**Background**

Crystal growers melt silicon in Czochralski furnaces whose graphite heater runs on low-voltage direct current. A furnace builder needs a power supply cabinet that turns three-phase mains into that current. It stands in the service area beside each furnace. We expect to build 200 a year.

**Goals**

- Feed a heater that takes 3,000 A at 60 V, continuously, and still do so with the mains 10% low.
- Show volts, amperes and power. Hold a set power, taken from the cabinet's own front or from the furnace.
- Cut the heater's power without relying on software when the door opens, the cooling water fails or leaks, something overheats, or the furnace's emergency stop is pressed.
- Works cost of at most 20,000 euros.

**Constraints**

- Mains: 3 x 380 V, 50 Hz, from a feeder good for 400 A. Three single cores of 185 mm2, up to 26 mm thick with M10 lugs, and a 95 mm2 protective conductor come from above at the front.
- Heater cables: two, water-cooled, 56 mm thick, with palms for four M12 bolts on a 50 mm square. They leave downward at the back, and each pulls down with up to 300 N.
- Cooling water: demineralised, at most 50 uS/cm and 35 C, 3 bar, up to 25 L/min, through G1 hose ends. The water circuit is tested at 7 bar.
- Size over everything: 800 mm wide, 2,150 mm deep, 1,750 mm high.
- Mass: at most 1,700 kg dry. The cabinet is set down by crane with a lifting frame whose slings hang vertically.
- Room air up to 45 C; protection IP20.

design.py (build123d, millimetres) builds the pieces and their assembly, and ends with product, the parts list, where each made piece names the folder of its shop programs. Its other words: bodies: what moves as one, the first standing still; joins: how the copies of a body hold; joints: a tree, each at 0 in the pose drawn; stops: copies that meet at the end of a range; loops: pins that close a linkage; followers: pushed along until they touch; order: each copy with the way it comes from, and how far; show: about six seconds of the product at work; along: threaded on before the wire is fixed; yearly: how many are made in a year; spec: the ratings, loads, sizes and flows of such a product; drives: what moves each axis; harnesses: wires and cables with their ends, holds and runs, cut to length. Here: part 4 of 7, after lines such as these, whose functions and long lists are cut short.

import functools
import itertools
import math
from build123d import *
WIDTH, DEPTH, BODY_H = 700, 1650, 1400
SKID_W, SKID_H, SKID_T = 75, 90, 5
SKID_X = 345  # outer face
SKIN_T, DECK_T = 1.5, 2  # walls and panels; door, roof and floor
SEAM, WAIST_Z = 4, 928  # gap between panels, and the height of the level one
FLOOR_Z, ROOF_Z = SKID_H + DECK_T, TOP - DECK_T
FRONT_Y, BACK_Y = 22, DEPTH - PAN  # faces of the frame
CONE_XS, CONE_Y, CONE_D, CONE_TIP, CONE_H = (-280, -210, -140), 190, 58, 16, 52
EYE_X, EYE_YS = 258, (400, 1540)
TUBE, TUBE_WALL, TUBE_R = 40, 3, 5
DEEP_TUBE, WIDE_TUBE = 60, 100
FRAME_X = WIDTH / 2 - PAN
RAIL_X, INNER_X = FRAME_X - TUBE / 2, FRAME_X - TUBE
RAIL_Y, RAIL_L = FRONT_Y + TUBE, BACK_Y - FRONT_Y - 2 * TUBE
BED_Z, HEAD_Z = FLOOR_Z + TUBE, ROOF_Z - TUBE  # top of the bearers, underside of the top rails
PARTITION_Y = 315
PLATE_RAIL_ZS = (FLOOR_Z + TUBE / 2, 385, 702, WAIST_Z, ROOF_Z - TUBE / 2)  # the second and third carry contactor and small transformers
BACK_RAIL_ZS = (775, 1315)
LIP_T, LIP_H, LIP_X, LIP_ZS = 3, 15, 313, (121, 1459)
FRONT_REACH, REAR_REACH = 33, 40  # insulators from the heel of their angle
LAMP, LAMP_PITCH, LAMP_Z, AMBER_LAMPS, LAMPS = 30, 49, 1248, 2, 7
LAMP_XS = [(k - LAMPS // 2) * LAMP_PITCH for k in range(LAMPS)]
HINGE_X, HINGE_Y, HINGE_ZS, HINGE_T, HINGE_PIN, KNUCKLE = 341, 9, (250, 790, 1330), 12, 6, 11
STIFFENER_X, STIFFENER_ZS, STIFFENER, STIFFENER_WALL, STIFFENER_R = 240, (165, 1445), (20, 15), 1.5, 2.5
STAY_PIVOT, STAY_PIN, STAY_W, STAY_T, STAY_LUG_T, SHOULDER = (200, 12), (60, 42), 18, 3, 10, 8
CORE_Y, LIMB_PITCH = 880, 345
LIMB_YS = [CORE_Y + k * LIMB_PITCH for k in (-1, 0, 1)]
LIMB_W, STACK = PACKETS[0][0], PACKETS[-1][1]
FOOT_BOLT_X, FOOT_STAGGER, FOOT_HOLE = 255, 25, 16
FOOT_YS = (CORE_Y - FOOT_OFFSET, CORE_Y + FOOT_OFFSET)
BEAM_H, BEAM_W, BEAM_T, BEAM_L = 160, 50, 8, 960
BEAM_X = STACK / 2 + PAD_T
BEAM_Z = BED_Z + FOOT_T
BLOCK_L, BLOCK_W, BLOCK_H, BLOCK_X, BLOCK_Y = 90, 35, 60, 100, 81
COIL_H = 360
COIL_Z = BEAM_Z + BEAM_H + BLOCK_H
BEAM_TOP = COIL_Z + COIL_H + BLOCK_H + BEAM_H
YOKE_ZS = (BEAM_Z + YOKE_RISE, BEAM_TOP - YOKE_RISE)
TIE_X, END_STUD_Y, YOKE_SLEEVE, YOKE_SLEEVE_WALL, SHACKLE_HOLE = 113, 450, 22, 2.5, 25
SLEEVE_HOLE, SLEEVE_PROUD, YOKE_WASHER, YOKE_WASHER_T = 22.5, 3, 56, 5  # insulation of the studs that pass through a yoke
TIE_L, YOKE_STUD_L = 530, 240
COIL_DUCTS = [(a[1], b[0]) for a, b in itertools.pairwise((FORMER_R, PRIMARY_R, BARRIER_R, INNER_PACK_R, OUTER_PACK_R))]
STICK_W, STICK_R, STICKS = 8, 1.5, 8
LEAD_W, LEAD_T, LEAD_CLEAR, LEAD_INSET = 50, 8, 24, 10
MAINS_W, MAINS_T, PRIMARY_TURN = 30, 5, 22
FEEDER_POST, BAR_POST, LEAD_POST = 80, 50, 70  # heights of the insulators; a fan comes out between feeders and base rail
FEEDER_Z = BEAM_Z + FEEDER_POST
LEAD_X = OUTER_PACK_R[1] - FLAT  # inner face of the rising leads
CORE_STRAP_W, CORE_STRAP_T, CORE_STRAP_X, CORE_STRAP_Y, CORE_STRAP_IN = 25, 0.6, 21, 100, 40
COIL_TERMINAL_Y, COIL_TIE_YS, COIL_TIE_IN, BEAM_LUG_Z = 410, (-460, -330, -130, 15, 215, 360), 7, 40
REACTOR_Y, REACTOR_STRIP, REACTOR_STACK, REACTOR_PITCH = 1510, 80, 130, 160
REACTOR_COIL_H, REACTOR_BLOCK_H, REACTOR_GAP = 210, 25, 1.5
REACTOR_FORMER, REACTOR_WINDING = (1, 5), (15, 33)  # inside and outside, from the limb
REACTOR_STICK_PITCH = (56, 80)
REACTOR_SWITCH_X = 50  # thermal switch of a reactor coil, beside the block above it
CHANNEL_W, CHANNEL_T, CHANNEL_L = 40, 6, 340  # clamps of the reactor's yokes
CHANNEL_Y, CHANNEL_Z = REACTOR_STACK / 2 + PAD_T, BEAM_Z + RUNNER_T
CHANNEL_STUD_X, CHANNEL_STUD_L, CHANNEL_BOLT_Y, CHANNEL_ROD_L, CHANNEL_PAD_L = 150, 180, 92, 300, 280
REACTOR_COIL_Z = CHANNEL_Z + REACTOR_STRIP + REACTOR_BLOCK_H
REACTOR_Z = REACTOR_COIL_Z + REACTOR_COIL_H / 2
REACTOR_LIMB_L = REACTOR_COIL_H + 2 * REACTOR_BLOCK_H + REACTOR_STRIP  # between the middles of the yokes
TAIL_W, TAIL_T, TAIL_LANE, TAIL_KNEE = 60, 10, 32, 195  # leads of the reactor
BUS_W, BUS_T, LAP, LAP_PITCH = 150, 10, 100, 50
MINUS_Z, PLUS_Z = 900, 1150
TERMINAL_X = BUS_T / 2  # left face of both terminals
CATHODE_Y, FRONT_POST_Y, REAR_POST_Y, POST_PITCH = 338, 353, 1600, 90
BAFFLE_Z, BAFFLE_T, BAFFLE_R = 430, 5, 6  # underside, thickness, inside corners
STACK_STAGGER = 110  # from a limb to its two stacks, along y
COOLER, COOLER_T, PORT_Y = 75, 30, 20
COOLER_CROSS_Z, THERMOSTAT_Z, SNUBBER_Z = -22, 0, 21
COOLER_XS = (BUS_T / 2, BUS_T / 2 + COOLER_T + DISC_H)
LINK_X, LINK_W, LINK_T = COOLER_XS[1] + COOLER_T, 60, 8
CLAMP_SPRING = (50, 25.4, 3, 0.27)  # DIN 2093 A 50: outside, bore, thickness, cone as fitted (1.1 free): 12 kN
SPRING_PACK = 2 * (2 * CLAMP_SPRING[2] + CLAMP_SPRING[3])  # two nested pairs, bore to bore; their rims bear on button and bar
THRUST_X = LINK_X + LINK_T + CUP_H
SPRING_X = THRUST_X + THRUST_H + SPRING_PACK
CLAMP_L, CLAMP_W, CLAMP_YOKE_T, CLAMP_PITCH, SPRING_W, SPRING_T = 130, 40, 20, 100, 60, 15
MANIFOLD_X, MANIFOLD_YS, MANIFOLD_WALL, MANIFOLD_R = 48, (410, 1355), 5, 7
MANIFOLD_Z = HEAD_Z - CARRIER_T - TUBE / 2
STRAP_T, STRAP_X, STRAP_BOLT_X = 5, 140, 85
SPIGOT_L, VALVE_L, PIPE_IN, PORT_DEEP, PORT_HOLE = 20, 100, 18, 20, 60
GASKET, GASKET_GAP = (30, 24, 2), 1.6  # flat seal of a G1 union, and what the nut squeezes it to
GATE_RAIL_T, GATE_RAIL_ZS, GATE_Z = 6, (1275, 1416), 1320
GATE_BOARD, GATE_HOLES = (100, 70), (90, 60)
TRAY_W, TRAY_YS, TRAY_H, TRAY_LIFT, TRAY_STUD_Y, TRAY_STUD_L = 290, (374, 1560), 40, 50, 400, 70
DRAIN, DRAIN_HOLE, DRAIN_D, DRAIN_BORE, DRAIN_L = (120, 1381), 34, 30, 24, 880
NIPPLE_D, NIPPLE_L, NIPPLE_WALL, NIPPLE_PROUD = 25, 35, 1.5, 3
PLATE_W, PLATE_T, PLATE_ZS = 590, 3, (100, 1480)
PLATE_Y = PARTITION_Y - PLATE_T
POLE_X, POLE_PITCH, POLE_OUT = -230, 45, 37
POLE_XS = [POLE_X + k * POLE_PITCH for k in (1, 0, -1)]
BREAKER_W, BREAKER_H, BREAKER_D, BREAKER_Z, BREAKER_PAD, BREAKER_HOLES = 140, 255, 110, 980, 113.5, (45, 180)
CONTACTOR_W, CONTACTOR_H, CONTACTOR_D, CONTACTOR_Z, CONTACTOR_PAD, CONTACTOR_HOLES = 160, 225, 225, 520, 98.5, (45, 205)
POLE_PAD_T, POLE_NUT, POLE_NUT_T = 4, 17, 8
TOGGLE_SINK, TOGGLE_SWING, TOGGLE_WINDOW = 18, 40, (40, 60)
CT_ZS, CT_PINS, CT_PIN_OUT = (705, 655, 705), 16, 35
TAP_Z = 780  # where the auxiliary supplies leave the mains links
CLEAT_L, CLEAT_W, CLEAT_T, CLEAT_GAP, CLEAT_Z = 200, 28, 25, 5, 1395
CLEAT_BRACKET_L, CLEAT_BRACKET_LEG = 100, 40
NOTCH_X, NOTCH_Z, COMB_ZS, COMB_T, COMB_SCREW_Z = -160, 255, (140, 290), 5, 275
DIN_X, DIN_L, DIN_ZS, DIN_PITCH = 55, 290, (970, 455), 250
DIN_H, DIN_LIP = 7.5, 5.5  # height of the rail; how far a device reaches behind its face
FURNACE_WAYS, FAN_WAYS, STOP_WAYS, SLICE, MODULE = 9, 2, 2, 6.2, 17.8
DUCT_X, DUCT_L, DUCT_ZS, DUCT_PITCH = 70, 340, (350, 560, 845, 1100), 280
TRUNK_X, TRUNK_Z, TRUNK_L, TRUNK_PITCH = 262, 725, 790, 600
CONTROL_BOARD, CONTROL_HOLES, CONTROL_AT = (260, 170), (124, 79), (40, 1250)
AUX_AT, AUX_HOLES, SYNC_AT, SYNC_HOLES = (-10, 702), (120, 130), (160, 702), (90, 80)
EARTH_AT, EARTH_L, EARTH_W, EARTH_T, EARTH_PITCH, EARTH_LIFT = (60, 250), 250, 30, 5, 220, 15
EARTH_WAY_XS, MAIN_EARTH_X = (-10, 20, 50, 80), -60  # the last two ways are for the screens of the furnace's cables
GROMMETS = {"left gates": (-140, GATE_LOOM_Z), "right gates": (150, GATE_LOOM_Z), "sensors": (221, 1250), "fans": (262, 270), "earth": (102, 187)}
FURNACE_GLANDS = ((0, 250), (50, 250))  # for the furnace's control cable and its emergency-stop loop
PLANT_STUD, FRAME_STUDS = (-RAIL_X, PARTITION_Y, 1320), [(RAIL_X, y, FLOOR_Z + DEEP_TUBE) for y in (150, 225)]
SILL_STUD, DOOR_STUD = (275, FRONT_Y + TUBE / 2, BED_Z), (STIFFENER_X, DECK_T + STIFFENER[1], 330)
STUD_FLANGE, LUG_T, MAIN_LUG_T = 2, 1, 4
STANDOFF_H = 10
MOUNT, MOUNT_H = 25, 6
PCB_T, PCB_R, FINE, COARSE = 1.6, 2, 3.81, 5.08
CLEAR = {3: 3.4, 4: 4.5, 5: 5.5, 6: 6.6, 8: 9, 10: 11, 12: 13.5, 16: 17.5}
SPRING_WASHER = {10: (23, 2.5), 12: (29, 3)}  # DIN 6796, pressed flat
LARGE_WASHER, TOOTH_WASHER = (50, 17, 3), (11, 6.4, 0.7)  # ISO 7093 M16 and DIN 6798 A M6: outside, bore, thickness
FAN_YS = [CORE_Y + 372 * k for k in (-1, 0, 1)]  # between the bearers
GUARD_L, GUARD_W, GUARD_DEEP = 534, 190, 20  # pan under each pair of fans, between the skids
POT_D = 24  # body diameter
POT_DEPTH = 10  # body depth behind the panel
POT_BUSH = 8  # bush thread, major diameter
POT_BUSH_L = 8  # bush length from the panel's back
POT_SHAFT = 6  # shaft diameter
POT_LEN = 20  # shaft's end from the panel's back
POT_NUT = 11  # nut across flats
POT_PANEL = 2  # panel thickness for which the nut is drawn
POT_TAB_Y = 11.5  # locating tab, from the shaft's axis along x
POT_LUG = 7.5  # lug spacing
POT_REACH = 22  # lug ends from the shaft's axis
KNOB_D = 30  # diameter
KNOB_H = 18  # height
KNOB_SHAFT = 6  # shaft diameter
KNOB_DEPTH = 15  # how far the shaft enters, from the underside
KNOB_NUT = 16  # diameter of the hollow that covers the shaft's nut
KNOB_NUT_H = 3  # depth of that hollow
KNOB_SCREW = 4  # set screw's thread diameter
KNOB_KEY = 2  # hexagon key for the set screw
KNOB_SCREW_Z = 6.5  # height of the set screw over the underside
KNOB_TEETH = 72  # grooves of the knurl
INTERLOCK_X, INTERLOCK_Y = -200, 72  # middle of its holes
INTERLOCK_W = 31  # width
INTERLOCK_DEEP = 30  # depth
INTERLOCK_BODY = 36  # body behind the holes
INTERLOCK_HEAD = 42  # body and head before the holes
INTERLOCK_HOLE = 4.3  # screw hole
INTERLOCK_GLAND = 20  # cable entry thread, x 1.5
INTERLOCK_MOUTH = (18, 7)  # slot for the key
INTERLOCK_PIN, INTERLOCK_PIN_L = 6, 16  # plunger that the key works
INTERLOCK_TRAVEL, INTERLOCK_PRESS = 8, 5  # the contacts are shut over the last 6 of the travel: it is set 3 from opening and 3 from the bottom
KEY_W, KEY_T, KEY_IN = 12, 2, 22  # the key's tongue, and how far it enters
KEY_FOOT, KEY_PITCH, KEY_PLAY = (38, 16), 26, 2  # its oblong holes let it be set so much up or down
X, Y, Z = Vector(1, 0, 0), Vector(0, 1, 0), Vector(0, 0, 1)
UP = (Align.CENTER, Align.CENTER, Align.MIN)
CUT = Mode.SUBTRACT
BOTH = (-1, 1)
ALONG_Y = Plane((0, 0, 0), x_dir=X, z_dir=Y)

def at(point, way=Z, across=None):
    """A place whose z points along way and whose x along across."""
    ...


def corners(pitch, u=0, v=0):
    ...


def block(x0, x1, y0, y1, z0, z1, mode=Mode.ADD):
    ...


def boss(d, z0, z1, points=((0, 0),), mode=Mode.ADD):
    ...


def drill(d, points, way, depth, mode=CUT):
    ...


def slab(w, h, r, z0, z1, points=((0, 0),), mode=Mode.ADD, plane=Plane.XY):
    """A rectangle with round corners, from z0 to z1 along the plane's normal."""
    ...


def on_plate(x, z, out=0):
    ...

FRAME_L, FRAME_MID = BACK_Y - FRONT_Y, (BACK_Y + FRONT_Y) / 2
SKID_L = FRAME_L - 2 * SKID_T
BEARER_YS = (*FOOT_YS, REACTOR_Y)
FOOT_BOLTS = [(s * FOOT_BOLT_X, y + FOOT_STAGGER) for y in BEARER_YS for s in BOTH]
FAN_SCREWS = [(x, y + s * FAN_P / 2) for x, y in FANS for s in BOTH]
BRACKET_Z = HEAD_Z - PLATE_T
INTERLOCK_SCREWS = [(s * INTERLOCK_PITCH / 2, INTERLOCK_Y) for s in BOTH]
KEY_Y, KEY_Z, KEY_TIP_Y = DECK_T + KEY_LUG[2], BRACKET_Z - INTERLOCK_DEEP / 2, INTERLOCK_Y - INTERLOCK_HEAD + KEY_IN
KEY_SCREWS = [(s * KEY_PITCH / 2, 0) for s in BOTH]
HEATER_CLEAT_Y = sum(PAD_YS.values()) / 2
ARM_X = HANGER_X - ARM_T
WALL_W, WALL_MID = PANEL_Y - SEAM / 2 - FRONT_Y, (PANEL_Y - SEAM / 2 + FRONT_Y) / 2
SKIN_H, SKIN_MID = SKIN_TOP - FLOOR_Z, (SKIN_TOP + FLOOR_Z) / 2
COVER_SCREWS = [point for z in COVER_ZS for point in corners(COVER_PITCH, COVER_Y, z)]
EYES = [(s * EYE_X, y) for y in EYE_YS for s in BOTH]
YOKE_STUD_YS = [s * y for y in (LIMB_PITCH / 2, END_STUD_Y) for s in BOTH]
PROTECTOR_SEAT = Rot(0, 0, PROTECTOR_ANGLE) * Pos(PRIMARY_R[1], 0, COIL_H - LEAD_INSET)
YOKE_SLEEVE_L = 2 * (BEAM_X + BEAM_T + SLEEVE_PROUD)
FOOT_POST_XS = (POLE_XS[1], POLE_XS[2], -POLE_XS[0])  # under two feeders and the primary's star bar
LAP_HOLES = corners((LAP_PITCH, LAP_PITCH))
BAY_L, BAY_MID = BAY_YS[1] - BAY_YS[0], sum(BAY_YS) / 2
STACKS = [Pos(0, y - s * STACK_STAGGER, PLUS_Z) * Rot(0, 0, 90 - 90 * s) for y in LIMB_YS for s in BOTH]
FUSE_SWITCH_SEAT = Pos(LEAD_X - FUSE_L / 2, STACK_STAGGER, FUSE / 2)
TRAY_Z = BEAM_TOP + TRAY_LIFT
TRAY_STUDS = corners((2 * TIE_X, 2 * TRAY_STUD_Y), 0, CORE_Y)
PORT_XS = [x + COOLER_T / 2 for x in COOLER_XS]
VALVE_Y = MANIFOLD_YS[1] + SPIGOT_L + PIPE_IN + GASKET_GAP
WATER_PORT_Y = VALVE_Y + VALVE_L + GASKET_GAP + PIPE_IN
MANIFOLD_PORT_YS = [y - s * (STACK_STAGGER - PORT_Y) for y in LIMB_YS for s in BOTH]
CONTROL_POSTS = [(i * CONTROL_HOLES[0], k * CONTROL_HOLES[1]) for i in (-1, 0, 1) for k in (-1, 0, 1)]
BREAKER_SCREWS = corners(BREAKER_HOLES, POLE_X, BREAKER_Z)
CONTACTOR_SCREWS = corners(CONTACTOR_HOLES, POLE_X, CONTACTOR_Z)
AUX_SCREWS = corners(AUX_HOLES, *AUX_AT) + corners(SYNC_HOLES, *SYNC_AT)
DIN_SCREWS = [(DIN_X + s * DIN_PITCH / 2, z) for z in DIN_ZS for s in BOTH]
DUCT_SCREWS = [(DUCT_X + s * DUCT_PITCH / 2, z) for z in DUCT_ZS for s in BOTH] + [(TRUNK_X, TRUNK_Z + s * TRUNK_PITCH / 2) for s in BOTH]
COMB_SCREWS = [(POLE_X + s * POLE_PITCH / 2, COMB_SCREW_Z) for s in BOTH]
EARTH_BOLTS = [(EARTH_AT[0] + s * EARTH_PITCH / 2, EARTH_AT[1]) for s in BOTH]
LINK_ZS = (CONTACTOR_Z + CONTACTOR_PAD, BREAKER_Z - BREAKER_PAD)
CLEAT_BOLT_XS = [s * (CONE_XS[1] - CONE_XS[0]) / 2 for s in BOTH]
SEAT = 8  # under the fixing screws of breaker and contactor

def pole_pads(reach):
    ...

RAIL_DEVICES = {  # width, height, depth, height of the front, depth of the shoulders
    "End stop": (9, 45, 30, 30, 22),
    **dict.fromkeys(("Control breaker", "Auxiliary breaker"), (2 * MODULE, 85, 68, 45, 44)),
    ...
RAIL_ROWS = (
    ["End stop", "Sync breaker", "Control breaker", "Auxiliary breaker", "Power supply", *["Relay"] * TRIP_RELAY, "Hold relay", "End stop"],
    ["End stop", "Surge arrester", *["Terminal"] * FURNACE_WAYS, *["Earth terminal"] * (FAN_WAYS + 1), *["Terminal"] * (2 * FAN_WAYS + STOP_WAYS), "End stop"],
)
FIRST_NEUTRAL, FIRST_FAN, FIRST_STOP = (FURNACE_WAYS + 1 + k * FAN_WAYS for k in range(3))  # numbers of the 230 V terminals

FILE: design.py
def make_potentiometer():
    with BuildPart() as body:
        with Locations((0, 0, -POT_DEPTH / 2)):
            Cylinder(POT_D / 2, POT_DEPTH)
        fillet(body.edges().sort_by(Axis.Z)[0], 0.8)
        with Locations((0, -POT_REACH / 2 + 2.5, -2.6)):  # the track's board, with the lugs riveted on
            Box(3 * POT_LUG - 1, POT_REACH - 5, 1.4)
        with Locations(*[(x, -POT_REACH / 2, -3.55) for x in (-POT_LUG, 0, POT_LUG)]):
            Box(2.2, POT_REACH, 0.5)
        with Locations(*[(x, 1 - POT_REACH, -3.55) for x in (-POT_LUG, 0, POT_LUG)]):
            Cylinder(0.6, 1, mode=CUT)
        with Locations((0, 0, POT_BUSH_L / 2)):
            Cylinder(POT_BUSH / 2, POT_BUSH_L)
        chamfer(body.edges().sort_by(Axis.Z)[-1], 0.3)
        with Locations((POT_TAB_Y, 0, 0.5)):
            Box(0.9, 2.4, 2)  # bent from the front plate
        with Locations((0, 0, -1.5)):
            Cylinder(POT_SHAFT / 2 + 0.06, POT_BUSH_L + 2, align=UP, mode=CUT)
    return body.part


def make_potentiometer_shaft():
    with BuildPart() as shaft:
        with Locations((0, 0, POT_LEN / 2 - 0.7)):
            Cylinder(POT_SHAFT / 2, POT_LEN + 1.4)
        chamfer(shaft.edges().sort_by(Axis.Z)[-1], 0.5)
    return shaft.part


def make_potentiometer_nut():
    with BuildPart() as nut:
        with BuildSketch(Plane.XY.offset(POT_PANEL)):
            Circle(POT_NUT / 2 + 0.8)  # washer
        extrude(amount=0.5)
        with BuildSketch(Plane.XY.offset(POT_PANEL + 0.5)):
            RegularPolygon(POT_NUT / 2, 6, major_radius=False)
        extrude(amount=2)
        with Locations((0, 0, POT_PANEL)):
            Cylinder(POT_BUSH / 2 + 0.03, 10, mode=CUT)
    return nut.part


def make_knob():
    with BuildPart() as knob:
        Cylinder(KNOB_D / 2, KNOB_H, align=UP)
        chamfer(knob.edges().group_by(Axis.Z)[-1], 0.6)
        with BuildSketch(Plane.XY.offset(1.5)):
            with PolarLocations(KNOB_D / 2, KNOB_TEETH, 180 / KNOB_TEETH):
                Rectangle(0.5, 0.5, rotation=45)
        extrude(amount=KNOB_H - 4, mode=CUT)  # fine straight knurl
        Cylinder(KNOB_NUT / 2, KNOB_NUT_H, align=UP, mode=CUT)
        Cylinder(KNOB_SHAFT / 2 + 0.03, KNOB_DEPTH, align=UP, mode=CUT)
        with Locations(Location((0, 0, KNOB_SCREW_Z), (90, 0, 0))):
            Cylinder(KNOB_SCREW / 2, KNOB_D, align=UP, mode=CUT)
        with Locations((0, KNOB_D / 2, KNOB_H)):
            Box(0.8, 0.6 * KNOB_D, 0.6, mode=CUT)  # engraved mark
    return knob.part


def make_knob_screw():
    length = min(KNOB_D / 2 - 0.3 - KNOB_SHAFT / 2, 5)
    with BuildPart() as screw:
        with Locations(Location((0, -KNOB_SHAFT / 2, KNOB_SCREW_Z), (90, 0, 0))):
            Cylinder(KNOB_SCREW / 2, length, align=UP)
        with BuildSketch(Plane((0, -KNOB_SHAFT / 2 - length, KNOB_SCREW_Z), z_dir=(0, 1, 0))):
            RegularPolygon(KNOB_KEY / 2, 6, major_radius=False)
        extrude(amount=0.5 * length, mode=CUT)
    return screw.part

def make_interlock_switch():
    """Pulling the key out forces its contacts open, even if they have welded; the cam that does so is inside."""
    axis = INTERLOCK_DEEP / 2
    bottom = INTERLOCK_HEAD - KEY_IN - INTERLOCK_TRAVEL + INTERLOCK_PRESS
    with BuildPart() as body:
        block(-INTERLOCK_W / 2, INTERLOCK_W / 2, -INTERLOCK_BODY, INTERLOCK_HEAD, 0, INTERLOCK_DEEP)
        fillet(body.edges().filter_by(Axis.Z), 2)
        boss(INTERLOCK_HOLE, 0, INTERLOCK_DEEP, [(u, 0) for u, _ in INTERLOCK_SCREWS], CUT)
        drill(INTERLOCK_GLAND, [(0, -INTERLOCK_BODY, axis)], Y, 9)
        slab(*INTERLOCK_MOUTH, 1, bottom, INTERLOCK_HEAD, [(0, -axis)], CUT, ALONG_Y)
        chamfer(body.faces().sort_by(Axis.Y)[-1].inner_wires()[0].edges(), 2)
        drill(INTERLOCK_PIN + 0.2, [(0, bottom, axis)], -Y, INTERLOCK_PIN_L)
        slab(INTERLOCK_W - 3, INTERLOCK_BODY - 10, 1, INTERLOCK_DEEP - 0.5, INTERLOCK_DEEP, [(0, -INTERLOCK_BODY / 2 - 2)], CUT)  # lid
    return body.part


def make_interlock_plunger():
    with BuildPart() as plunger:
        drill(INTERLOCK_PIN, [(0, INTERLOCK_HEAD - KEY_IN, INTERLOCK_DEEP / 2)], -Y, INTERLOCK_PIN_L, Mode.ADD)
    return plunger.part


def make_interlock_key():
    """The switch's cam catches in the window of its tongue."""
    tip = KEY_TIP_Y - KEY_Y
    with BuildPart() as key:
        with BuildSketch():
            RectangleRounded(*KEY_FOOT, 2)
            with Locations(*KEY_SCREWS):
                SlotCenterToCenter(2 * KEY_PLAY, CLEAR[4], rotation=90, mode=CUT)
        extrude(amount=KEY_T)
        Box(KEY_W, KEY_T, tip, align=UP)
        chamfer(key.edges().filter_by(Axis.Y).group_by(Axis.Z)[-1], 1.5)
        block(-KEY_W / 4, KEY_W / 4, -KEY_T, KEY_T, tip - 10, tip - 3, CUT)
    return key.part


# ======== Where each copy sits, module by module, in the order of assembly

PLACES, JOINS, BODIES = {}, [], {"cabinet": []}
STAGES = {}  # the copy after which each part of the machine is wired
EARTH_STUDS = {}  # the bolts that take the lugs of the main earth leads
LENGTHS = ("Short", "Middle", "Long")  # feeders and primary leads, pole by pole


def put(steps, piece, places, way=None, travel=60, **how):
    """Adds copies of a piece as one step, and returns their names."""
    known = PLACES.setdefault(piece, [])
    names = [f"{piece}-{len(known) + k + 1}" for k in range(len(places))]
    known += places
    steps.append({"put": list(names), **({"from": list(way), "travel": travel} if way else {}), **how})
    return names


def fit(steps, piece, places, travel=40, back=False, via=()):
    """Puts copies in along their own z, with one step for each direction; via: the moves from there to the open."""
    ways, names = {}, []
    for place in places:
        ways.setdefault(tuple(round(c) for c in Plane(place).z_dir * (-1 if back else 1)), []).append(place)
    for way, some in ways.items():
        path = [list(move) for move in (Vector(way) * travel, *via)]
        names += put(steps, piece, some, path=path) if via else put(steps, piece, some, way, travel)
    return names


def bring(steps, group, inner, way=None, travel=60, **how):
    steps += [{"group": group, "steps": inner}, {"put": [f"@{group}"], **({"from": list(way), "travel": travel} if way else {}), **how}]


def join(kind, these, those):
    JOINS.extend([a, b, kind] for a in these for b in those)


def pair(kind, these, those):
    JOINS.extend([a, b, kind] for a, b in zip(these, those, strict=True))


def bolt_lap(steps, bolt, d, heads, way, grip, travel=22, via=()):
    """Bolts through lapped bars; the nuts' spring washers keep up the pressure as the copper creeps."""
    fit(steps, bolt, [at(point, way) for point in heads], grip + 25)
    fit(steps, f"Lap nut M{d}", [at(Vector(point) - way * grip, -way) for point in heads], travel, via=via)


def output_lap(steps, bolt, x, z, grip):
    bolt_lap(steps, bolt, 12, [(x, REACTOR_Y + u, z + v) for u, v in LAP_HOLES], X, grip, 130, [Y * 250])


def about(y, z, side):
    """On the cabinet's middle plane, with x toward that side."""
    return Pos(0, y, z) * Rot(0, 0, 90 - 90 * side)


# Places of the cable ties; x is the way of the bundle, from the mounting plate onward.
REAR_Y = BACK_Y - TUBE / 2
FAN_BRIDGES = {s: [at((s * RAIL_X, y - 60 - 15 * s, FLOOR_Z + DEEP_TUBE), Z, Y) for y in FAN_YS] for s in BOTH}
CROSS_BRIDGES = [at((x, PARTITION_Y + TUBE, PLATE_RAIL_ZS[0]), Y, -X) for x in (140, -140)]
WAIST_BRIDGES = [at((RAIL_X, PARTITION_Y + DEEP_TUBE, 1130), Y, -Z), *(at((RAIL_X, 520 + 245 * k, WAIST_Z + WIDE_TUBE / 2), Z, Y) for k in range(5))]
SHUNT_BRIDGE = at((170, REAR_Y, BACK_RAIL_ZS[0] + TUBE / 2), Z, -X)
WATER_BRIDGES = [at((RAIL_X, BACK_Y - TUBE, 1130), -Y, Z), *(at((x, REAR_Y, BACK_RAIL_ZS[1] + TUBE / 2), Z, -X) for x in (190, 0))]
HEADER_BRIDGES = [at((x, FRONT_Y + TUBE / 2, HEAD_Z), -Z, -X) for x in (190, 35, -120)]
POST_BRIDGE = at((INNER_X, FRONT_Y + TUBE / 2, 680), -X, Z)
DOOR_BRIDGES = [at((STIFFENER_X, DECK_T + STIFFENER[1], z), Y, Z) for z in (1050, 1220)]
DROP_BRIDGES = [at((RAIL_X, PARTITION_Y, z), -Y, Z * way) for z, way in ((1330, 1), (1030, -1), (890, -1), (750, -1))]
TOP_BRIDGE = at((RAIL_X, 170, HEAD_Z), -Z, -Y)
PLATE_MOUNTS = [at((-107, PLATE_Y, z), -Y, Z) for z in (900, 1020, 1140)]
TRAY_MOUNT = at((TRAY_W / 2 - SKIN_T, 430, TRAY_Z + TRAY_H - MOUNT / 2), -X, -Z)  # keeps the leak sensor's cable off the rim
CONTROL_MOUNTS = [at((x, DECK_T, 1120), Y, -X) for x in (150, 50, -50)]
LAMP_MOUNTS = [at((x + LAMP_PITCH / 2, DECK_T, 1293), Y, -X) for x in LAMP_XS[:0:-2]]


def weld_frame():
    """MAG welded in a jig; the walls are stitch welded. The M6 holes for skin and fittings are drilled and tapped afterwards."""
    steps = []
    floor = put(steps, "Floor", [Pos(0, 0, SKID_H)])
    join("press", fit(steps, "Fan nut", [at((x, y, SKID_H), -Z) for x, y in FAN_SCREWS]), floor)
    join("weld", put(steps, "Fan guard", [Pos(0, y, SKID_H - GUARD_DEEP) for y in FAN_YS], -Z), floor)
    front_y = FRONT_Y + TUBE / 2
    low_z, *gear_zs, waist_z, high_z = PLATE_RAIL_ZS
    base, front, rear, mid, waist, top = [], [], [], [], [], []
    for s, hand in ((-1, "Left"), (1, "Right")):
        skid = put(steps, f"{hand} skid", [Pos(s * SKID_X, FRAME_MID, 0)], -Z)
        ends = [at((s * (SKID_X - SKID_W / 2), FRAME_MID + e * SKID_L / 2, SKID_H / 2), Y * e) for e in BOTH]
        join("weld", fit(steps, "Skid cap", ends) + floor, skid)
        base += put(steps, "Base rail", [Pos(s * RAIL_X, RAIL_Y, FLOOR_Z + DEEP_TUBE / 2)], Z)
    bearers = put(steps, "Bearer", [Pos(0, y, low_z) for y in BEARER_YS], Z, 80)
    join("weld", bearers + floor, base)
    pair("weld", fit(steps, "Foot boss", [Pos(x, y, FLOOR_Z + TUBE_WALL) for x, y in FOOT_BOLTS]), sorted(2 * bearers))
    low_rail = put(steps, "Plate rail", [Pos(0, PARTITION_Y + TUBE / 2, low_z)], Z, 80)
    join("weld", low_rail, base)
    join("weld", fit(steps, "Tie bridge", CROSS_BRIDGES, via=[Z * 150]), low_rail)
    for k, (s, hand) in enumerate(((-1, "Left"), (1, "Right"))):
        front += put(steps, "Front post", [Pos(s * RAIL_X, front_y, FLOOR_Z)], Z, 80)
        rear += put(steps, f"{hand} rear post", [Pos(s * RAIL_X, REAR_Y, FLOOR_Z)], Z, 80)
        mid += put(steps, "Mid post", [Pos(s * RAIL_X, PARTITION_Y + DEEP_TUBE / 2, FLOOR_Z + DEEP_TUBE)], Z)
        waist += put(steps, "Waist rail", [Pos(s * RAIL_X, PARTITION_Y + DEEP_TUBE, waist_z)], X * s)
        ledge = put(steps, "Baffle ledge", [at((s * FRAME_X, BAY_MID, BAFFLE_Z), -Z, X * -s)], X * s)
        join("weld", waist[k:] + ledge, [mid[k], rear[k]])
        top += put(steps, "Top rail", [Pos(s * RAIL_X, RAIL_Y, high_z)], Z)
        join("weld", [front[k], mid[k], rear[k]], [base[k], top[k]])
    join("weld", put(steps, "Plate rail", [Pos(0, PARTITION_Y + TUBE / 2, z) for z in gear_zs], -Y, 450), mid)
    join("weld", put(steps, "Front baffle", [Pos(0, 0, BAFFLE_Z - DECK_T)], -Y, 450), mid)
    sill = put(steps, "Cross rail", [Pos(0, front_y, low_z)], -Y)
    header = put(steps, "Header", [Pos(0, front_y, high_z)], -Y)
    join("weld", sill + header, front)
    back_rails = put(steps, "Cross rail", [Pos(0, REAR_Y, z) for z in (*BACK_RAIL_ZS, low_z, high_z)], Y)
    join("weld", back_rails, rear)
    plate_rails = put(steps, "Plate rail", [Pos(0, PARTITION_Y + TUBE / 2, waist_z)], -Y)
    plate_rails += put(steps, "Plate rail", [Pos(0, PARTITION_Y + TUBE / 2, high_z)], Z)
    beams = [put(steps, piece, [Pos(0, y, high_z)], Z)[0] for piece, y in zip(("Lifting beam", "Rear lifting beam"), EYE_YS)]
    join("weld", plate_rails[:1], mid)
    join("weld", plate_rails[1:] + beams, top)
    pair("weld", put(steps, "Eye boss", [Pos(x, y, HEAD_Z + TUBE_WALL) for x, y in EYES], Z), sorted(2 * beams))
    join("weld", put(steps, "Front bar post", [Pos(-BUS_T / 2 - BAR_POST, FRONT_POST_Y - FRONT_REACH, waist_z + TUBE / 2) * Rot(0, 0, 90)], Y), plate_rails)
    join("weld", put(steps, "Rear bar post", [Pos(TERMINAL_X - BAR_POST, REAR_POST_Y + REAR_REACH, BACK_RAIL_ZS[0] + TUBE / 2) * Rot(0, 0, 180)], Y, 80), back_rails[:2])
    join("weld", put(steps, "Cable arm", [Pos(ARM_X, HEATER_CLEAT_Y, BACK_RAIL_ZS[0])], Y), back_rails[:1])
    pair("weld", put(steps, "Upright lip", [Pos(s * LIP_X, FRONT_Y - LIP_H / 2, sum(LIP_ZS) / 2) for s in BOTH], -Y), front)
    pair("weld", put(steps, "Level lip", [Pos(0, FRONT_Y - LIP_H / 2, z) for z in LIP_ZS], -Y), sill + header)
    join("weld", put(steps, "Stay lug", [Pos(*STAY_PIN, BED_Z)], Z), sill)
    leaves = put(steps, "Hinge leaf", [Pos(HINGE_X, HINGE_Y, z) for z in HINGE_ZS], -Y)
    join("weld", leaves, front[1:])
    for k, (s, hand) in enumerate(((-1, "Left"), (1, "Right"))):
        join("weld", put(steps, f"{hand} wall", [at((s * WIDTH / 2, WALL_MID, SKIN_MID), X * -s, Y * -s)], X * s), [front[k], mid[k]])
    join("weld", fit(steps, "Earth stud", [Pos(SILL_STUD)], via=[X * -60, Y * -300]), sill)
    join("weld", fit(steps, "Main earth stud", [Pos(stud) for stud in FRAME_STUDS], via=[X * -100, Y * -300]), base[1:])
    join("weld", fit(steps, "Main earth stud", [at(PLANT_STUD, -Y)], via=[X * 100, Y * -400]), mid[:1])
    for places, member in (
        (FAN_BRIDGES[-1], base[0]), (FAN_BRIDGES[1], base[1]), (WAIST_BRIDGES[:1], mid[1]), (WAIST_BRIDGES[1:], waist[1]),
        ([SHUNT_BRIDGE], back_rails[0]), (WATER_BRIDGES[:1], rear[1]), (WATER_BRIDGES[1:], back_rails[1]), (HEADER_BRIDGES, header[0]), ([POST_BRIDGE], front[1]),
    ):
        join("weld", fit(steps, "Tie bridge", places), [member])
    for places, member in ((DROP_BRIDGES, mid[1]), ([TOP_BRIDGE], top[1])):
        join("weld", fit(steps, "Tie bridge", places, via=[X * -100, Y * -400]), [member])
    pair("press", fit(steps, "Hinge pin", [Pos(HINGE_X, HINGE_Y, z - HINGE_T) for z in HINGE_ZS]), leaves)
    fit(steps, "Hinge washer", [Pos(HINGE_X, HINGE_Y, z) for z in HINGE_ZS])
    join("press", fit(steps, "Cover nut", [at((SKIN_T - WIDTH / 2, y, z), X) for y, z in COVER_SCREWS], 100, via=[Y * -300]), ["Left wall-1"])
    fit(steps, "Drain elbow", [Pos(*DRAIN, SKID_H)], 60, back=True)
    fit(steps, "Drain nut", [Pos(*DRAIN, FLOOR_Z)])
    fit(steps, "Cable gland", [Pos(x, y, FLOOR_Z) for x, y in FURNACE_GLANDS])
    fit(steps, "Gland nut", [at((x, y, SKID_H), -Z) for x, y in FURNACE_GLANDS])
    return steps


def wind_coil(pole):
    """Wound on collapsible mandrels and torch brazed; cylinders and sticks go in cold."""
    steps, aside = [], []
    left, right = (about(LIMB_YS[pole], COIL_Z, s) for s in BOTH)

    def sticks(piece, duct):
        return put(steps, piece, [right * p for p in PolarLocations(sum(COIL_DUCTS[duct]) / 2, STICKS, 180 / STICKS)], Z, COIL_H + 10)

    starts = put(steps, "Inner phase lead", [left]) + put(steps, "Inner star lead", [right], X)
    secondary = put(steps, "Secondary winding", [right], in_place="wound")
    join("solder", starts + put(steps, "Outer star lead", [left], -X) + put(steps, "Outer phase lead", [right], X), secondary)
    start = put(aside, "Primary star lead", [right])
    primary = put(aside, "Primary winding", [right], in_place="wound")
    join("solder", start + put(aside, LENGTHS[pole] + " primary lead", [left], -X), primary)
    bring(steps, f"primary {pole + 1}", aside, -Z, COIL_H + BLOCK_H)
    join("glue", sticks("Primary stick", 0), primary + put(steps, "Coil former", [right], Z, COIL_H + 10))
    spacers = sticks("Primary stick", 1)
    barrier = put(steps, "Coil barrier", [right], Z, COIL_H + 10)
    join("glue", spacers, primary + barrier)
    join("glue", sticks("Barrier stick", 2), barrier + secondary)
    join("glue", sticks("Duct stick", 3), secondary)
    join("glue", put(steps, "Coil protector", [right * PROTECTOR_SEAT], Z), primary)
    return steps


BEAM_LUG = Vector(BEAM_X + BEAM_T, CORE_Y - END_STUD_Y, BEAM_Z + BEAM_LUG_Z)


def build_transformer():
    steps = []
    low, high = YOKE_ZS

    def pads(z, yoke):
        join("glue", fit(steps, "Yoke pad", [at((s * STACK / 2, CORE_Y, z), X * s) for s in BOTH]), yoke)

    def studs(z, yoke):
        def seats(ys, out):
            return [at((s * (BEAM_X + BEAM_T + out), CORE_Y + y, z), X * s) for y in ys for s in BOTH]

        through, outside = YOKE_STUD_YS[:2], YOKE_STUD_YS[2:]
        join("glue", fit(steps, "Yoke sleeve", [at((-YOKE_SLEEVE_L / 2, CORE_Y + y, z), X) for y in through], YOKE_SLEEVE_L + 10), yoke)
        fit(steps, "Yoke stud", [at((YOKE_STUD_L / 2, CORE_Y + y, z), X) for y in YOKE_STUD_YS], YOKE_STUD_L + 30)
        fit(steps, "Insulating washer", seats(through, 0), 50)
        fit(steps, "Large washer", seats(through, YOKE_WASHER_T), 50)
        fit(steps, "Flange nut M16", seats(through, YOKE_WASHER_T + LARGE_WASHER[2]) + seats(outside, 0), 50)

    def blocks(z):
        return [put(steps, "Coil block", [Pos(s * BLOCK_X, y + e * BLOCK_Y, z) for y in LIMB_YS for e in BOTH], X * s, 130) for s in BOTH]

    feet = put(steps, "Transformer foot", [Pos(0, y, BED_Z) for y in FOOT_YS])
    pair("glue", fit(steps, "Foot pad", [Pos(0, y, BEAM_Z) for y in FOOT_YS]), feet)
    bottom = put(steps, "Lower yoke", [Pos(0, CORE_Y, low)], Z)
    limbs = put(steps, "Middle limb", [Pos(0, CORE_Y, (low + high) / 2)], Z, 200)
    limbs += put(steps, "Outer limb", [about(CORE_Y + s * LIMB_PITCH, (low + high) / 2, s) for s in BOTH], Z, 200)
    pads(low, bottom)
    beams = [put(steps, "Lower beam", [about(CORE_Y, BEAM_Z, s) * Pos(BEAM_X, 0, 0)], Z, 200) for s in BOTH]
    studs(low, bottom)
    fit(steps, "Bolt M12x20", [Pos(s * TIE_X, y, BEAM_Z + BEAM_T) for y in FOOT_YS for s in BOTH], 25)
    for some, beam in zip(blocks(BEAM_Z + BEAM_H), beams):
        join("glue", some, beam)
    for pole in range(3):
        bring(steps, f"coil {pole + 1}", wind_coil(pole), Z, 800)
        join("glue", [f"{winding}-{pole + 1}" for winding in ("Primary winding", "Secondary winding")], [f"Coil block-{2 * pole + k}" for k in (1, 2, 7, 8)])
    ties = corners((2 * TIE_X, LIMB_PITCH), 0, CORE_Y)
    fit(steps, "Tie rod", [Pos(x, y, (low + high + TIE_L) / 2) for x, y in ties], 700)
    upper_blocks = blocks(COIL_Z + COIL_H)
    top = put(steps, "Upper yoke", [Pos(0, CORE_Y, high) * Rot(180, 0, 0)], Z, 450)
    join("glue", limbs, bottom + top)  # step-lap joints, varnished
    pads(high, top)
    for s, some in zip(BOTH, upper_blocks):
        aside = []
        join("glue", some, put(aside, "Upper beam", [about(CORE_Y, BEAM_TOP, s) * Pos(BEAM_X, 0, 0) * Rot(180, 0, 0)]))
        fit(aside, "Insulator stud M10", [at((s * (BEAM_X + 25), y, high), X * s) for y in LIMB_YS], 60)
        fit(aside, "Lead insulator", [at((s * (BEAM_X + BEAM_T), y, high), X * s) for y in LIMB_YS], 60)
        bring(steps, f"{'left' if s < 0 else 'right'} upper beam", aside, Z, 420)
    studs(high, top)
    fit(steps, "Flange nut M12", [at((x, y, z), way) for x, y in ties for z, way in ((BEAM_Z + BEAM_H - BEAM_T, -Z), (BEAM_TOP - BEAM_H + BEAM_T, Z))], 22)
    fit(steps, "Bolt M10x25", [at((s * (LEAD_X + LEAD_T), y, high), X * s) for y in LIMB_YS for s in BOTH])
    put(steps, "Core strap", [Pos(0, CORE_Y - CORE_STRAP_Y, BEAM_TOP)], Z)
    [EARTH_STUDS["beam"]] = fit(steps, "Bolt M10x20", [at(BEAM_LUG + X * MAIN_LUG_T, X)])
    fit(steps, "Bolt M8x20", [Pos(TIE_X, CORE_Y - CORE_STRAP_Y, BEAM_TOP + CORE_STRAP_T)])
    fit(steps, "Flange nut M8", [at((TIE_X, CORE_Y - CORE_STRAP_Y, BEAM_TOP - BEAM_T), -Z)])
    posts = [(x, y - FOOT_STAGGER) for y in FOOT_YS for x in FOOT_POST_XS if (x, y) != (POLE_XS[1], FOOT_YS[1])]
    fit(steps, "Insulator stud M8", [Pos(x, y, BEAM_Z + 13) for x, y in posts], 30)
    fit(steps, "Feeder insulator", [Pos(x, y, BEAM_Z) for x, y in posts], 30)
    put(steps, "Primary star bar", [Pos(-POLE_XS[0], CORE_Y, FEEDER_Z)], X, 150)
    fit(steps, "Bolt M8x16", [Pos(x, y, FEEDER_Z + MAINS_T) for x, y in posts if x > 0], 25)
    bolt_lap(steps, "Bolt M10x25", 10, [(-POLE_XS[0], y, FEEDER_Z + 2 * MAINS_T) for y in LIMB_YS], Z, 2 * MAINS_T)
    return steps


def wind_reactor_coil(side):
    """Both are wound alike, so that the direct currents of the two stars cancel round the core."""
    steps, base = [], about(REACTOR_Y, REACTOR_COIL_Z, side)
    limb, duct = base * Pos(REACTOR_PITCH / 2, 0), (REACTOR_FORMER[1] + REACTOR_WINDING[0]) / 2
    start = put(steps, "Tap lead", [base * Pos(0, TAIL_LANE)])
    winding = put(steps, "Reactor winding", [limb], in_place="wound")
    join("solder", start + put(steps, "Reactor lead", [base], X * side), winding)
    ends = [Pos(point) * Rot(0, 0, 90) for point in corners((REACTOR_STICK_PITCH[0], REACTOR_STACK + 2 * duct))]
    sides = [Pos(point) for point in corners((REACTOR_STRIP + 2 * duct, REACTOR_STICK_PITCH[1]))[:-1]]  # the tap lead takes the fourth place
    sticks = put(steps, "Reactor stick", [limb * place for place in ends + sides], -Z, REACTOR_COIL_H + 10)
    join("glue", sticks, winding + put(steps, "Reactor former", [limb], -Z, REACTOR_COIL_H + 10))
    front, top = REACTOR_Y - REACTOR_STACK / 2 - REACTOR_WINDING[1], REACTOR_COIL_Z + REACTOR_COIL_H - LEAD_INSET
    join("glue", put(steps, "Coil protector", [at((side * REACTOR_SWITCH_X, front, top), Z, -Y)], -Y), winding)
    return steps


def build_reactor():
    steps = []
    reach = REACTOR_LIMB_L / 2

    def yoke(end, way):
        z = REACTOR_Z + end * reach
        core = put(steps, "Reactor yoke", [at((0, REACTOR_Y, z), X, Y * end)], way, 200)
        join("glue", fit(steps, "Reactor pad", [at((0, REACTOR_Y + s * REACTOR_STACK / 2, z), Y * s) for s in BOTH]), core)
        return core

    def half_limbs(end):
        return put(steps, "Reactor limb", [at((s * REACTOR_PITCH / 2, REACTOR_Y, REACTOR_Z), Z * end, Y * -s * end) for s in BOTH], Z, 100)

    def clamps(end):
        z, names = REACTOR_Z + end * reach, []
        for s in BOTH:
            seat = at((0, REACTOR_Y + s * CHANNEL_Y, z + end * REACTOR_STRIP / 2), Z * -end, Y * s)
            names += put(steps, "Reactor clamp", [seat], path=[[0, 0, 22], [0, s * 60, 0]])
        fit(steps, "Reactor stud", [at((s * CHANNEL_STUD_X, REACTOR_Y + CHANNEL_STUD_L / 2, z), Y) for s in BOTH], CHANNEL_STUD_L + 30)
        nuts = corners((2 * CHANNEL_STUD_X, 2 * (CHANNEL_Y + CHANNEL_T)))
        fit(steps, "Flange nut M12", [at((x, REACTOR_Y + y, z), Y * math.copysign(1, y)) for x, y in nuts])
        return 2 * names

    def blocks(z):
        return [put(steps, "Reactor block", [Pos(x, REACTOR_Y + y, z)], Y * math.copysign(1, y))[0] for x, y in corners((REACTOR_PITCH, 2 * CHANNEL_Y + CHANNEL_W))]

    def window_block(z):
        """Between a yoke and both coils, so that the core can't slip in its clamps."""
        return put(steps, "Reactor block", [Pos(0, REACTOR_Y, z)], Y, 200)

    foot = put(steps, "Reactor foot", [Pos(0, REACTOR_Y, BED_Z)])
    join("weld", fit(steps, "Reactor runner", [Pos(s * REACTOR_PITCH / 2, REACTOR_Y, BEAM_Z) for s in BOTH]), foot)
    bottom = yoke(-1, Z)
    lower = half_limbs(-1)
    gaps = fit(steps, "Gap pad", [at((s * REACTOR_PITCH / 2, REACTOR_Y, REACTOR_Z - REACTOR_GAP / 2), Z, Y) for s in BOTH])
    upper = half_limbs(1)
    pair("glue", 2 * gaps, lower + upper)
    pair("glue", clamps(-1), blocks(REACTOR_COIL_Z - REACTOR_BLOCK_H))
    coils = {f"{hand} reactor coil": wind_reactor_coil(s) for s, hand in zip(BOTH, ("left", "right"))}
    steps += [{"group": name, "steps": inner} for name, inner in coils.items()]
    steps.append({"put": [f"@{name}" for name in coils], "from": list(Z), "travel": 350})
    upper_blocks = blocks(REACTOR_COIL_Z + REACTOR_COIL_H)
    in_window = window_block(REACTOR_COIL_Z - REACTOR_BLOCK_H) + window_block(REACTOR_COIL_Z + REACTOR_COIL_H)
    for k in (1, 2):
        join("glue", [f"Reactor winding-{k}"], [f"Reactor block-{2 * k + more}" for more in (-1, 0, 3, 4)] + in_window)
    top = yoke(1, Y)
    pair("glue", lower + upper, 2 * bottom + 2 * top)  # step-lap joints, varnished
    pair("glue", in_window, bottom + top)
    fit(steps, "Reactor rod", [Pos(0, REACTOR_Y + s * CHANNEL_BOLT_Y, REACTOR_Z + CHANNEL_ROD_L / 2) for s in BOTH], 550)
    pair("glue", clamps(1), upper_blocks)
    seat = reach - REACTOR_STRIP / 2 + CHANNEL_T
    for s in BOTH:
        y, out = REACTOR_Y + s * CHANNEL_BOLT_Y, [Y * s * 100]
        fit(steps, "Flange nut M10", [at((0, y, REACTOR_Z + end * seat), Z * end) for end in BOTH], 20, via=out)
        fit(steps, "Bolt M10x20", [Pos(side * REACTOR_PITCH / 2, y, CHANNEL_Z + CHANNEL_T) for side in BOTH], 25, via=out)
    return steps


def build_rectifier():
    steps = []
    put(steps, "Cathode bar", [Pos(-BUS_T / 2, CATHODE_Y, PLUS_Z)])
    for number, stack in enumerate(STACKS, 1):

        def axial(x, zs=(0,), y=0):
            return [stack * at((x, y, z), X) for z in zs]

        def cooler(side):
            aside = []
            body = put(aside, "Cooling block", [stack * Pos(COOLER_XS[side], 0, 0)])
            fit(aside, "Block plug", [stack * at((PORT_XS[side], -COOLER / 2, COOLER_CROSS_Z), -Y)])
            fit(aside, "Screw M4x6", [stack * at((PORT_XS[side], -COOLER / 2 - LUG_T, SNUBBER_Z), -Y)])
            fit(aside, "Hose fitting", [stack * Pos(PORT_XS[side], s * PORT_Y, COOLER / 2) for s in BOTH])
            pins = fit(aside, "Centring pin", axial(COOLER_XS[side] - 1.5), back=True)
            pins += fit(aside, ("Centring pin", "Cup pin")[side], axial(COOLER_XS[side] + COOLER_T - 3.5))
            if side:
                fit(aside, "Thermostat", [stack * at((PORT_XS[side], -COOLER / 2, THERMOSTAT_Z), -Y)])
            join("press", pins, body)
            bring(steps, f"{('cathode', 'anode')[side]} block {number}", aside, out)

        out = [round(c) for c in Plane(stack).x_dir]
        bolts = [s * CLAMP_PITCH / 2 for s in BOTH]
        cooler(0)
        fit(steps, "Thyristor", axial(COOLER_XS[0] + COOLER_T))
        cooler(1)
        aside = []
        link = put(aside, "Flexible link", [stack * Pos(LINK_X, 0, 0)])
        cup = fit(aside, "Insulating cup", axial(LINK_X + LINK_T))
        join("press", link + fit(aside, "Thrust button", axial(THRUST_X)), cup)
        bring(steps, f"link {number}", aside, out)
        middle, nested = SPRING_X - SPRING_PACK / 2, CLAMP_SPRING[2]
        for x, way in ((middle - nested, -X), (middle, -X), (middle, X), (middle + nested, X)):
            put(steps, "Clamp spring", [stack * at((x, 0, 0), way)], out)
        fit(steps, "Bolt sleeve", axial(BUS_T / 2, bolts), 130)
        fit(steps, "Spring bar", axial(SPRING_X))
        fit(steps, "Clamp yoke", axial(-BUS_T / 2 - CLAMP_YOKE_T), back=True)
        fit(steps, "Clamp bolt", axial(SPRING_X + SPRING_T, bolts), 190)
        fit(steps, "Fuse", axial(LINK_X + LINK_T, y=STACK_STAGGER))
        steps[-1]["put"] += put([], "Fuse switch", [stack * FUSE_SWITCH_SEAT])
        fit(steps, "Bolt M12x20", [stack * at((LINK_X, STACK_STAGGER, 0), -X)])
    return steps


def build_manifold(side):
    """TIG welded and tested at 7 bar; the left one supplies, the right one returns."""
    steps, x = [], side * MANIFOLD_X
    tube = put(steps, "Manifold", [Pos(x, MANIFOLD_YS[0], MANIFOLD_Z)])
    join("weld", fit(steps, "Manifold cap", [at((x, MANIFOLD_YS[0], MANIFOLD_Z), -Y)]), tube)
    join("weld", fit(steps, "Manifold spigot", [at((x, MANIFOLD_YS[1] + SPIGOT_L, MANIFOLD_Z), -Y)], back=True), tube)
    fit(steps, "Hose fitting", [at((x, y, MANIFOLD_Z - TUBE / 2), -Z) for y in MANIFOLD_PORT_YS])
    fit(steps, "Flat seal", [at((x, VALVE_Y - (GASKET_GAP + GASKET[2]) / 2, MANIFOLD_Z), Y)])
    unit, nut = ("Water valve", "Valve nut") if side < 0 else ("Flow switch", "Flow switch nut")
    fit(steps, unit, [at((x, VALVE_Y, MANIFOLD_Z), Y)])
    steps[-1]["put"] += put([], nut, [at((x, VALVE_Y + (1 + s) * VALVE_L / 2, MANIFOLD_Z), Y * s) for s in BOTH])
    fit(steps, "Flat seal", [at((x, VALVE_Y + VALVE_L + (GASKET_GAP - GASKET[2]) / 2, MANIFOLD_Z), Y)])
    fit(steps, "Water port", [at((x, WATER_PORT_Y, MANIFOLD_Z), Y)])
    return steps


def build_tray():
    """TIG welded tight; it drains through the floor."""
    steps = []
    tray = put(steps, "Drip tray", [Pos(0, 0, TRAY_Z)])
    welded = fit(steps, "Tray end", [at((0, y, TRAY_Z + TRAY_H / 2), Y * s) for s, y in zip(BOTH, TRAY_YS)])
    welded += fit(steps, "Drain nipple", [at((*DRAIN, TRAY_Z + SKIN_T + NIPPLE_PROUD), -Z)])
    join("weld", welded + fit(steps, "Tray stud", [at((x, y, TRAY_Z), -Z) for x, y in TRAY_STUDS]), tray)
    join("glue", fit(steps, "Leak sensor", [Pos(TIE_X, LIMB_YS[0], TRAY_Z + SKIN_T)]) + fit(steps, "Tie mount", [TRAY_MOUNT]), tray)
    return steps


def mount_board(steps, piece, place, holes):
    fit(steps, "Standoff", [place * Pos(u, v) for u, v in holes])
    fit(steps, piece, [place * Pos(0, 0, STANDOFF_H)])
    fit(steps, "Screw M3x6", [place * Pos(u, v, STANDOFF_H + PCB_T) for u, v in holes])


def equip_gate_rail(side):
    steps, seat = [], at((side * STRAP_X, CORE_Y, GATE_Z), X * side, Y * side)
    put(steps, "Gate rail", [seat])
    for k in (-1, 0, 1):
        mount_board(steps, "Gate board", seat * Pos(k * LIMB_PITCH - STACK_STAGGER, 0, GATE_RAIL_T), corners(GATE_HOLES))
    return steps

def equip_plate():
    steps = []

    def screws(piece, points, out, travel=40):
        return fit(steps, piece, [on_plate(x, z, out) for x, z in points], travel)

    plate = put(steps, "Mounting plate", [on_plate(0, 0)])
    join("snap", fit(steps, "Grommet", [on_plate(x, z) for x, z in GROMMETS.values()]), plate)
    join("glue", fit(steps, "Tie mount", PLATE_MOUNTS), plate)
    fit(steps, "Control transformer", [on_plate(*AUX_AT)])
    fit(steps, "Sync transformer", [on_plate(*SYNC_AT)])
    screws("Screw M5x12", AUX_SCREWS, 2)
    rails = fit(steps, "Device rail", [on_plate(DIN_X, z) for z in DIN_ZS])
    screws("Screw M4x8", DIN_SCREWS, 1)
    for rail, z, row in zip(rails, DIN_ZS, RAIL_ROWS):
        x = DIN_X - sum(RAIL_DEVICES[kind][0] for kind in row if kind != "Hold relay") / 2  # that one lengthens its row to the right only
        for kind in row:
            device = put(steps, kind, [on_plate(x + RAIL_DEVICES[kind][0] / 2, z, DIN_H - DIN_LIP)], -Y)
            join("snap", device, [rail])
            x += RAIL_DEVICES[kind][0]
    for first in (FIRST_NEUTRAL, FIRST_FAN):
        seat = PLACES["Terminal"][first] * Pos(-SLICE / 2, 0, DIN_LIP + RAIL_DEVICES["Terminal"][2])
        join("press", fit(steps, "Terminal bridge", [seat]), [f"Terminal-{first}", f"Terminal-{first + 1}"])
    mount_board(steps, "Control board", on_plate(*CONTROL_AT), CONTROL_POSTS)
    screws("Earth spacer", EARTH_BOLTS, 0)
    aside, stud = [], (EARTH_AT[0] + MAIN_EARTH_X, EARTH_AT[1])
    put(aside, "Earth bar", [on_plate(*EARTH_AT, EARTH_LIFT)])
    [EARTH_STUDS["bar"]] = fit(aside, "Bolt M10x25", [on_plate(*stud, EARTH_LIFT) * Rot(180, 0, 0)])
    fit(aside, "Flange nut M10", [on_plate(*stud, EARTH_LIFT + EARTH_T + MAIN_LUG_T)])
    bring(steps, "earth bar", aside, -Y)
    screws("Bolt M6x25", EARTH_BOLTS, EARTH_LIFT + EARTH_T)
    fit(steps, "Bolt M6x12", [on_plate(EARTH_AT[0] + u, EARTH_AT[1], EARTH_LIFT + EARTH_T + LUG_T) for u in EARTH_WAY_XS])
    fit(steps, "Duct", [on_plate(DUCT_X, z) for z in DUCT_ZS])
    fit(steps, "Trunk", [on_plate(TRUNK_X, TRUNK_Z) * Rot(0, 0, 90)])
    screws("Screw M4x8", DUCT_SCREWS, 2, 80)
    return steps


def terminal_screws(steps, points, bar):
    fit(steps, "Terminal washer", [on_plate(x, z, POLE_OUT + bar) for x, z in points], 100)
    return fit(steps, "Terminal screw", [on_plate(x, z, POLE_OUT + bar + SPRING_WASHER[10][1]) for x, z in points], 100)


def mount_switchgear(steps):
    """It overhangs the mounting plate, and goes on through the door."""

    def switchgear(piece, z, reach, holes):
        names = put([], piece, [on_plate(POLE_X, z)])
        for part, out in (("pad", POLE_OUT), ("nut", POLE_OUT - POLE_PAD_T - POLE_NUT_T)):
            names += put([], f"{piece} {part}", [on_plate(POLE_X + u, z + v, out) for u, v in pole_pads(reach)])
        if piece == "Breaker":
            BODIES["breaker toggle"] = put([], "Breaker toggle", [on_plate(POLE_X, z, BREAKER_D - TOGGLE_SINK) * Rot(TOGGLE_SWING / 2, 0, 0)])
            names += BODIES["breaker toggle"] + put([], "Phase barrier", [on_plate(POLE_X + s * POLE_PITCH / 2, z + BREAKER_H / 2) for s in BOTH])
            names += put([], "Line comb", [on_plate(POLE_X, z)])
        steps.append({"put": names, "path": [[0, -20, 0], [18, 0, 0], [0, -330, 0]]})
        fit(steps, "Screw M5x12", [on_plate(*point, SEAT) for point in holes], 130)

    fit(steps, "Feeder comb", [on_plate(POLE_X, FEEDER_Z)])
    fit(steps, "Screw M5x12", [on_plate(x, z, COMB_T) for x, z in COMB_SCREWS])
    switchgear("Breaker", BREAKER_Z, BREAKER_PAD, BREAKER_SCREWS)
    switchgear("Contactor", CONTACTOR_Z, CONTACTOR_PAD, CONTACTOR_SCREWS)
    for pole, (x, z) in enumerate(zip(POLE_XS, CT_ZS), 1):
        aside = []
        link = put(aside, "Mains link", [on_plate(x, LINK_ZS[0], POLE_OUT)])
        join("clamp", put(aside, "Current transformer", [on_plate(x, z, POLE_OUT)], -Z, 130), link)
        fit(aside, "Tap fuse", [on_plate(x, TAP_Z, POLE_OUT + MAINS_T)])
        fit(aside, "Screw M5x8", [on_plate(x, TAP_Z, POLE_OUT + MAINS_T + LUG_T)], 70)
        bring(steps, f"mains link {pole}", aside, -Y, 150)
    terminal_screws(steps, [(x, z) for x in POLE_XS for z in LINK_ZS], MAINS_T)
    STAGES["plate"] = terminal_screws(steps, [(x, BREAKER_Z + BREAKER_PAD) for x in POLE_XS], 0)[-1]  # for the plant's cable lugs


def build_cleat():
    steps, x = [], CONE_XS[1]
    put(steps, "Cleat bracket", [on_plate(x, CLEAT_Z - CLEAT_BRACKET_LEG / 2)])
    for turn in (0, 180):
        put(steps, "Cable cleat", [Pos(x, CONE_Y, CLEAT_Z - CLEAT_T / 2) * Rot(0, 0, turn)], -Y)
    fit(steps, "Bolt M8x80", [at((x + u, CONE_Y - CLEAT_W, CLEAT_Z), -Y) for u in CLEAT_BOLT_XS], 90)
    fit(steps, "Flange nut M8", [at((x + u, CONE_Y + CLEAT_W + PLATE_T, CLEAT_Z), Y) for u in CLEAT_BOLT_XS])
    return steps


def build_interlock():
    steps, seat = [], at((INTERLOCK_X, INTERLOCK_Y, BRACKET_Z), -Z)
    put(steps, "Interlock bracket", [Pos(INTERLOCK_X, 0, BRACKET_Z)])
    BODIES["interlock plunger"] = put([], "Interlock plunger", [seat])
    fit(steps, "Interlock switch", [seat])
    steps[-1]["put"] += BODIES["interlock plunger"]
    fit(steps, "Screw M4x40", [at((INTERLOCK_X + u, y, BRACKET_Z - INTERLOCK_DEEP), -Z) for u, y in INTERLOCK_SCREWS], 50)
    fit(steps, "Cable gland", [seat * at((0, -INTERLOCK_BODY, INTERLOCK_DEEP / 2), -Y)])
    return steps
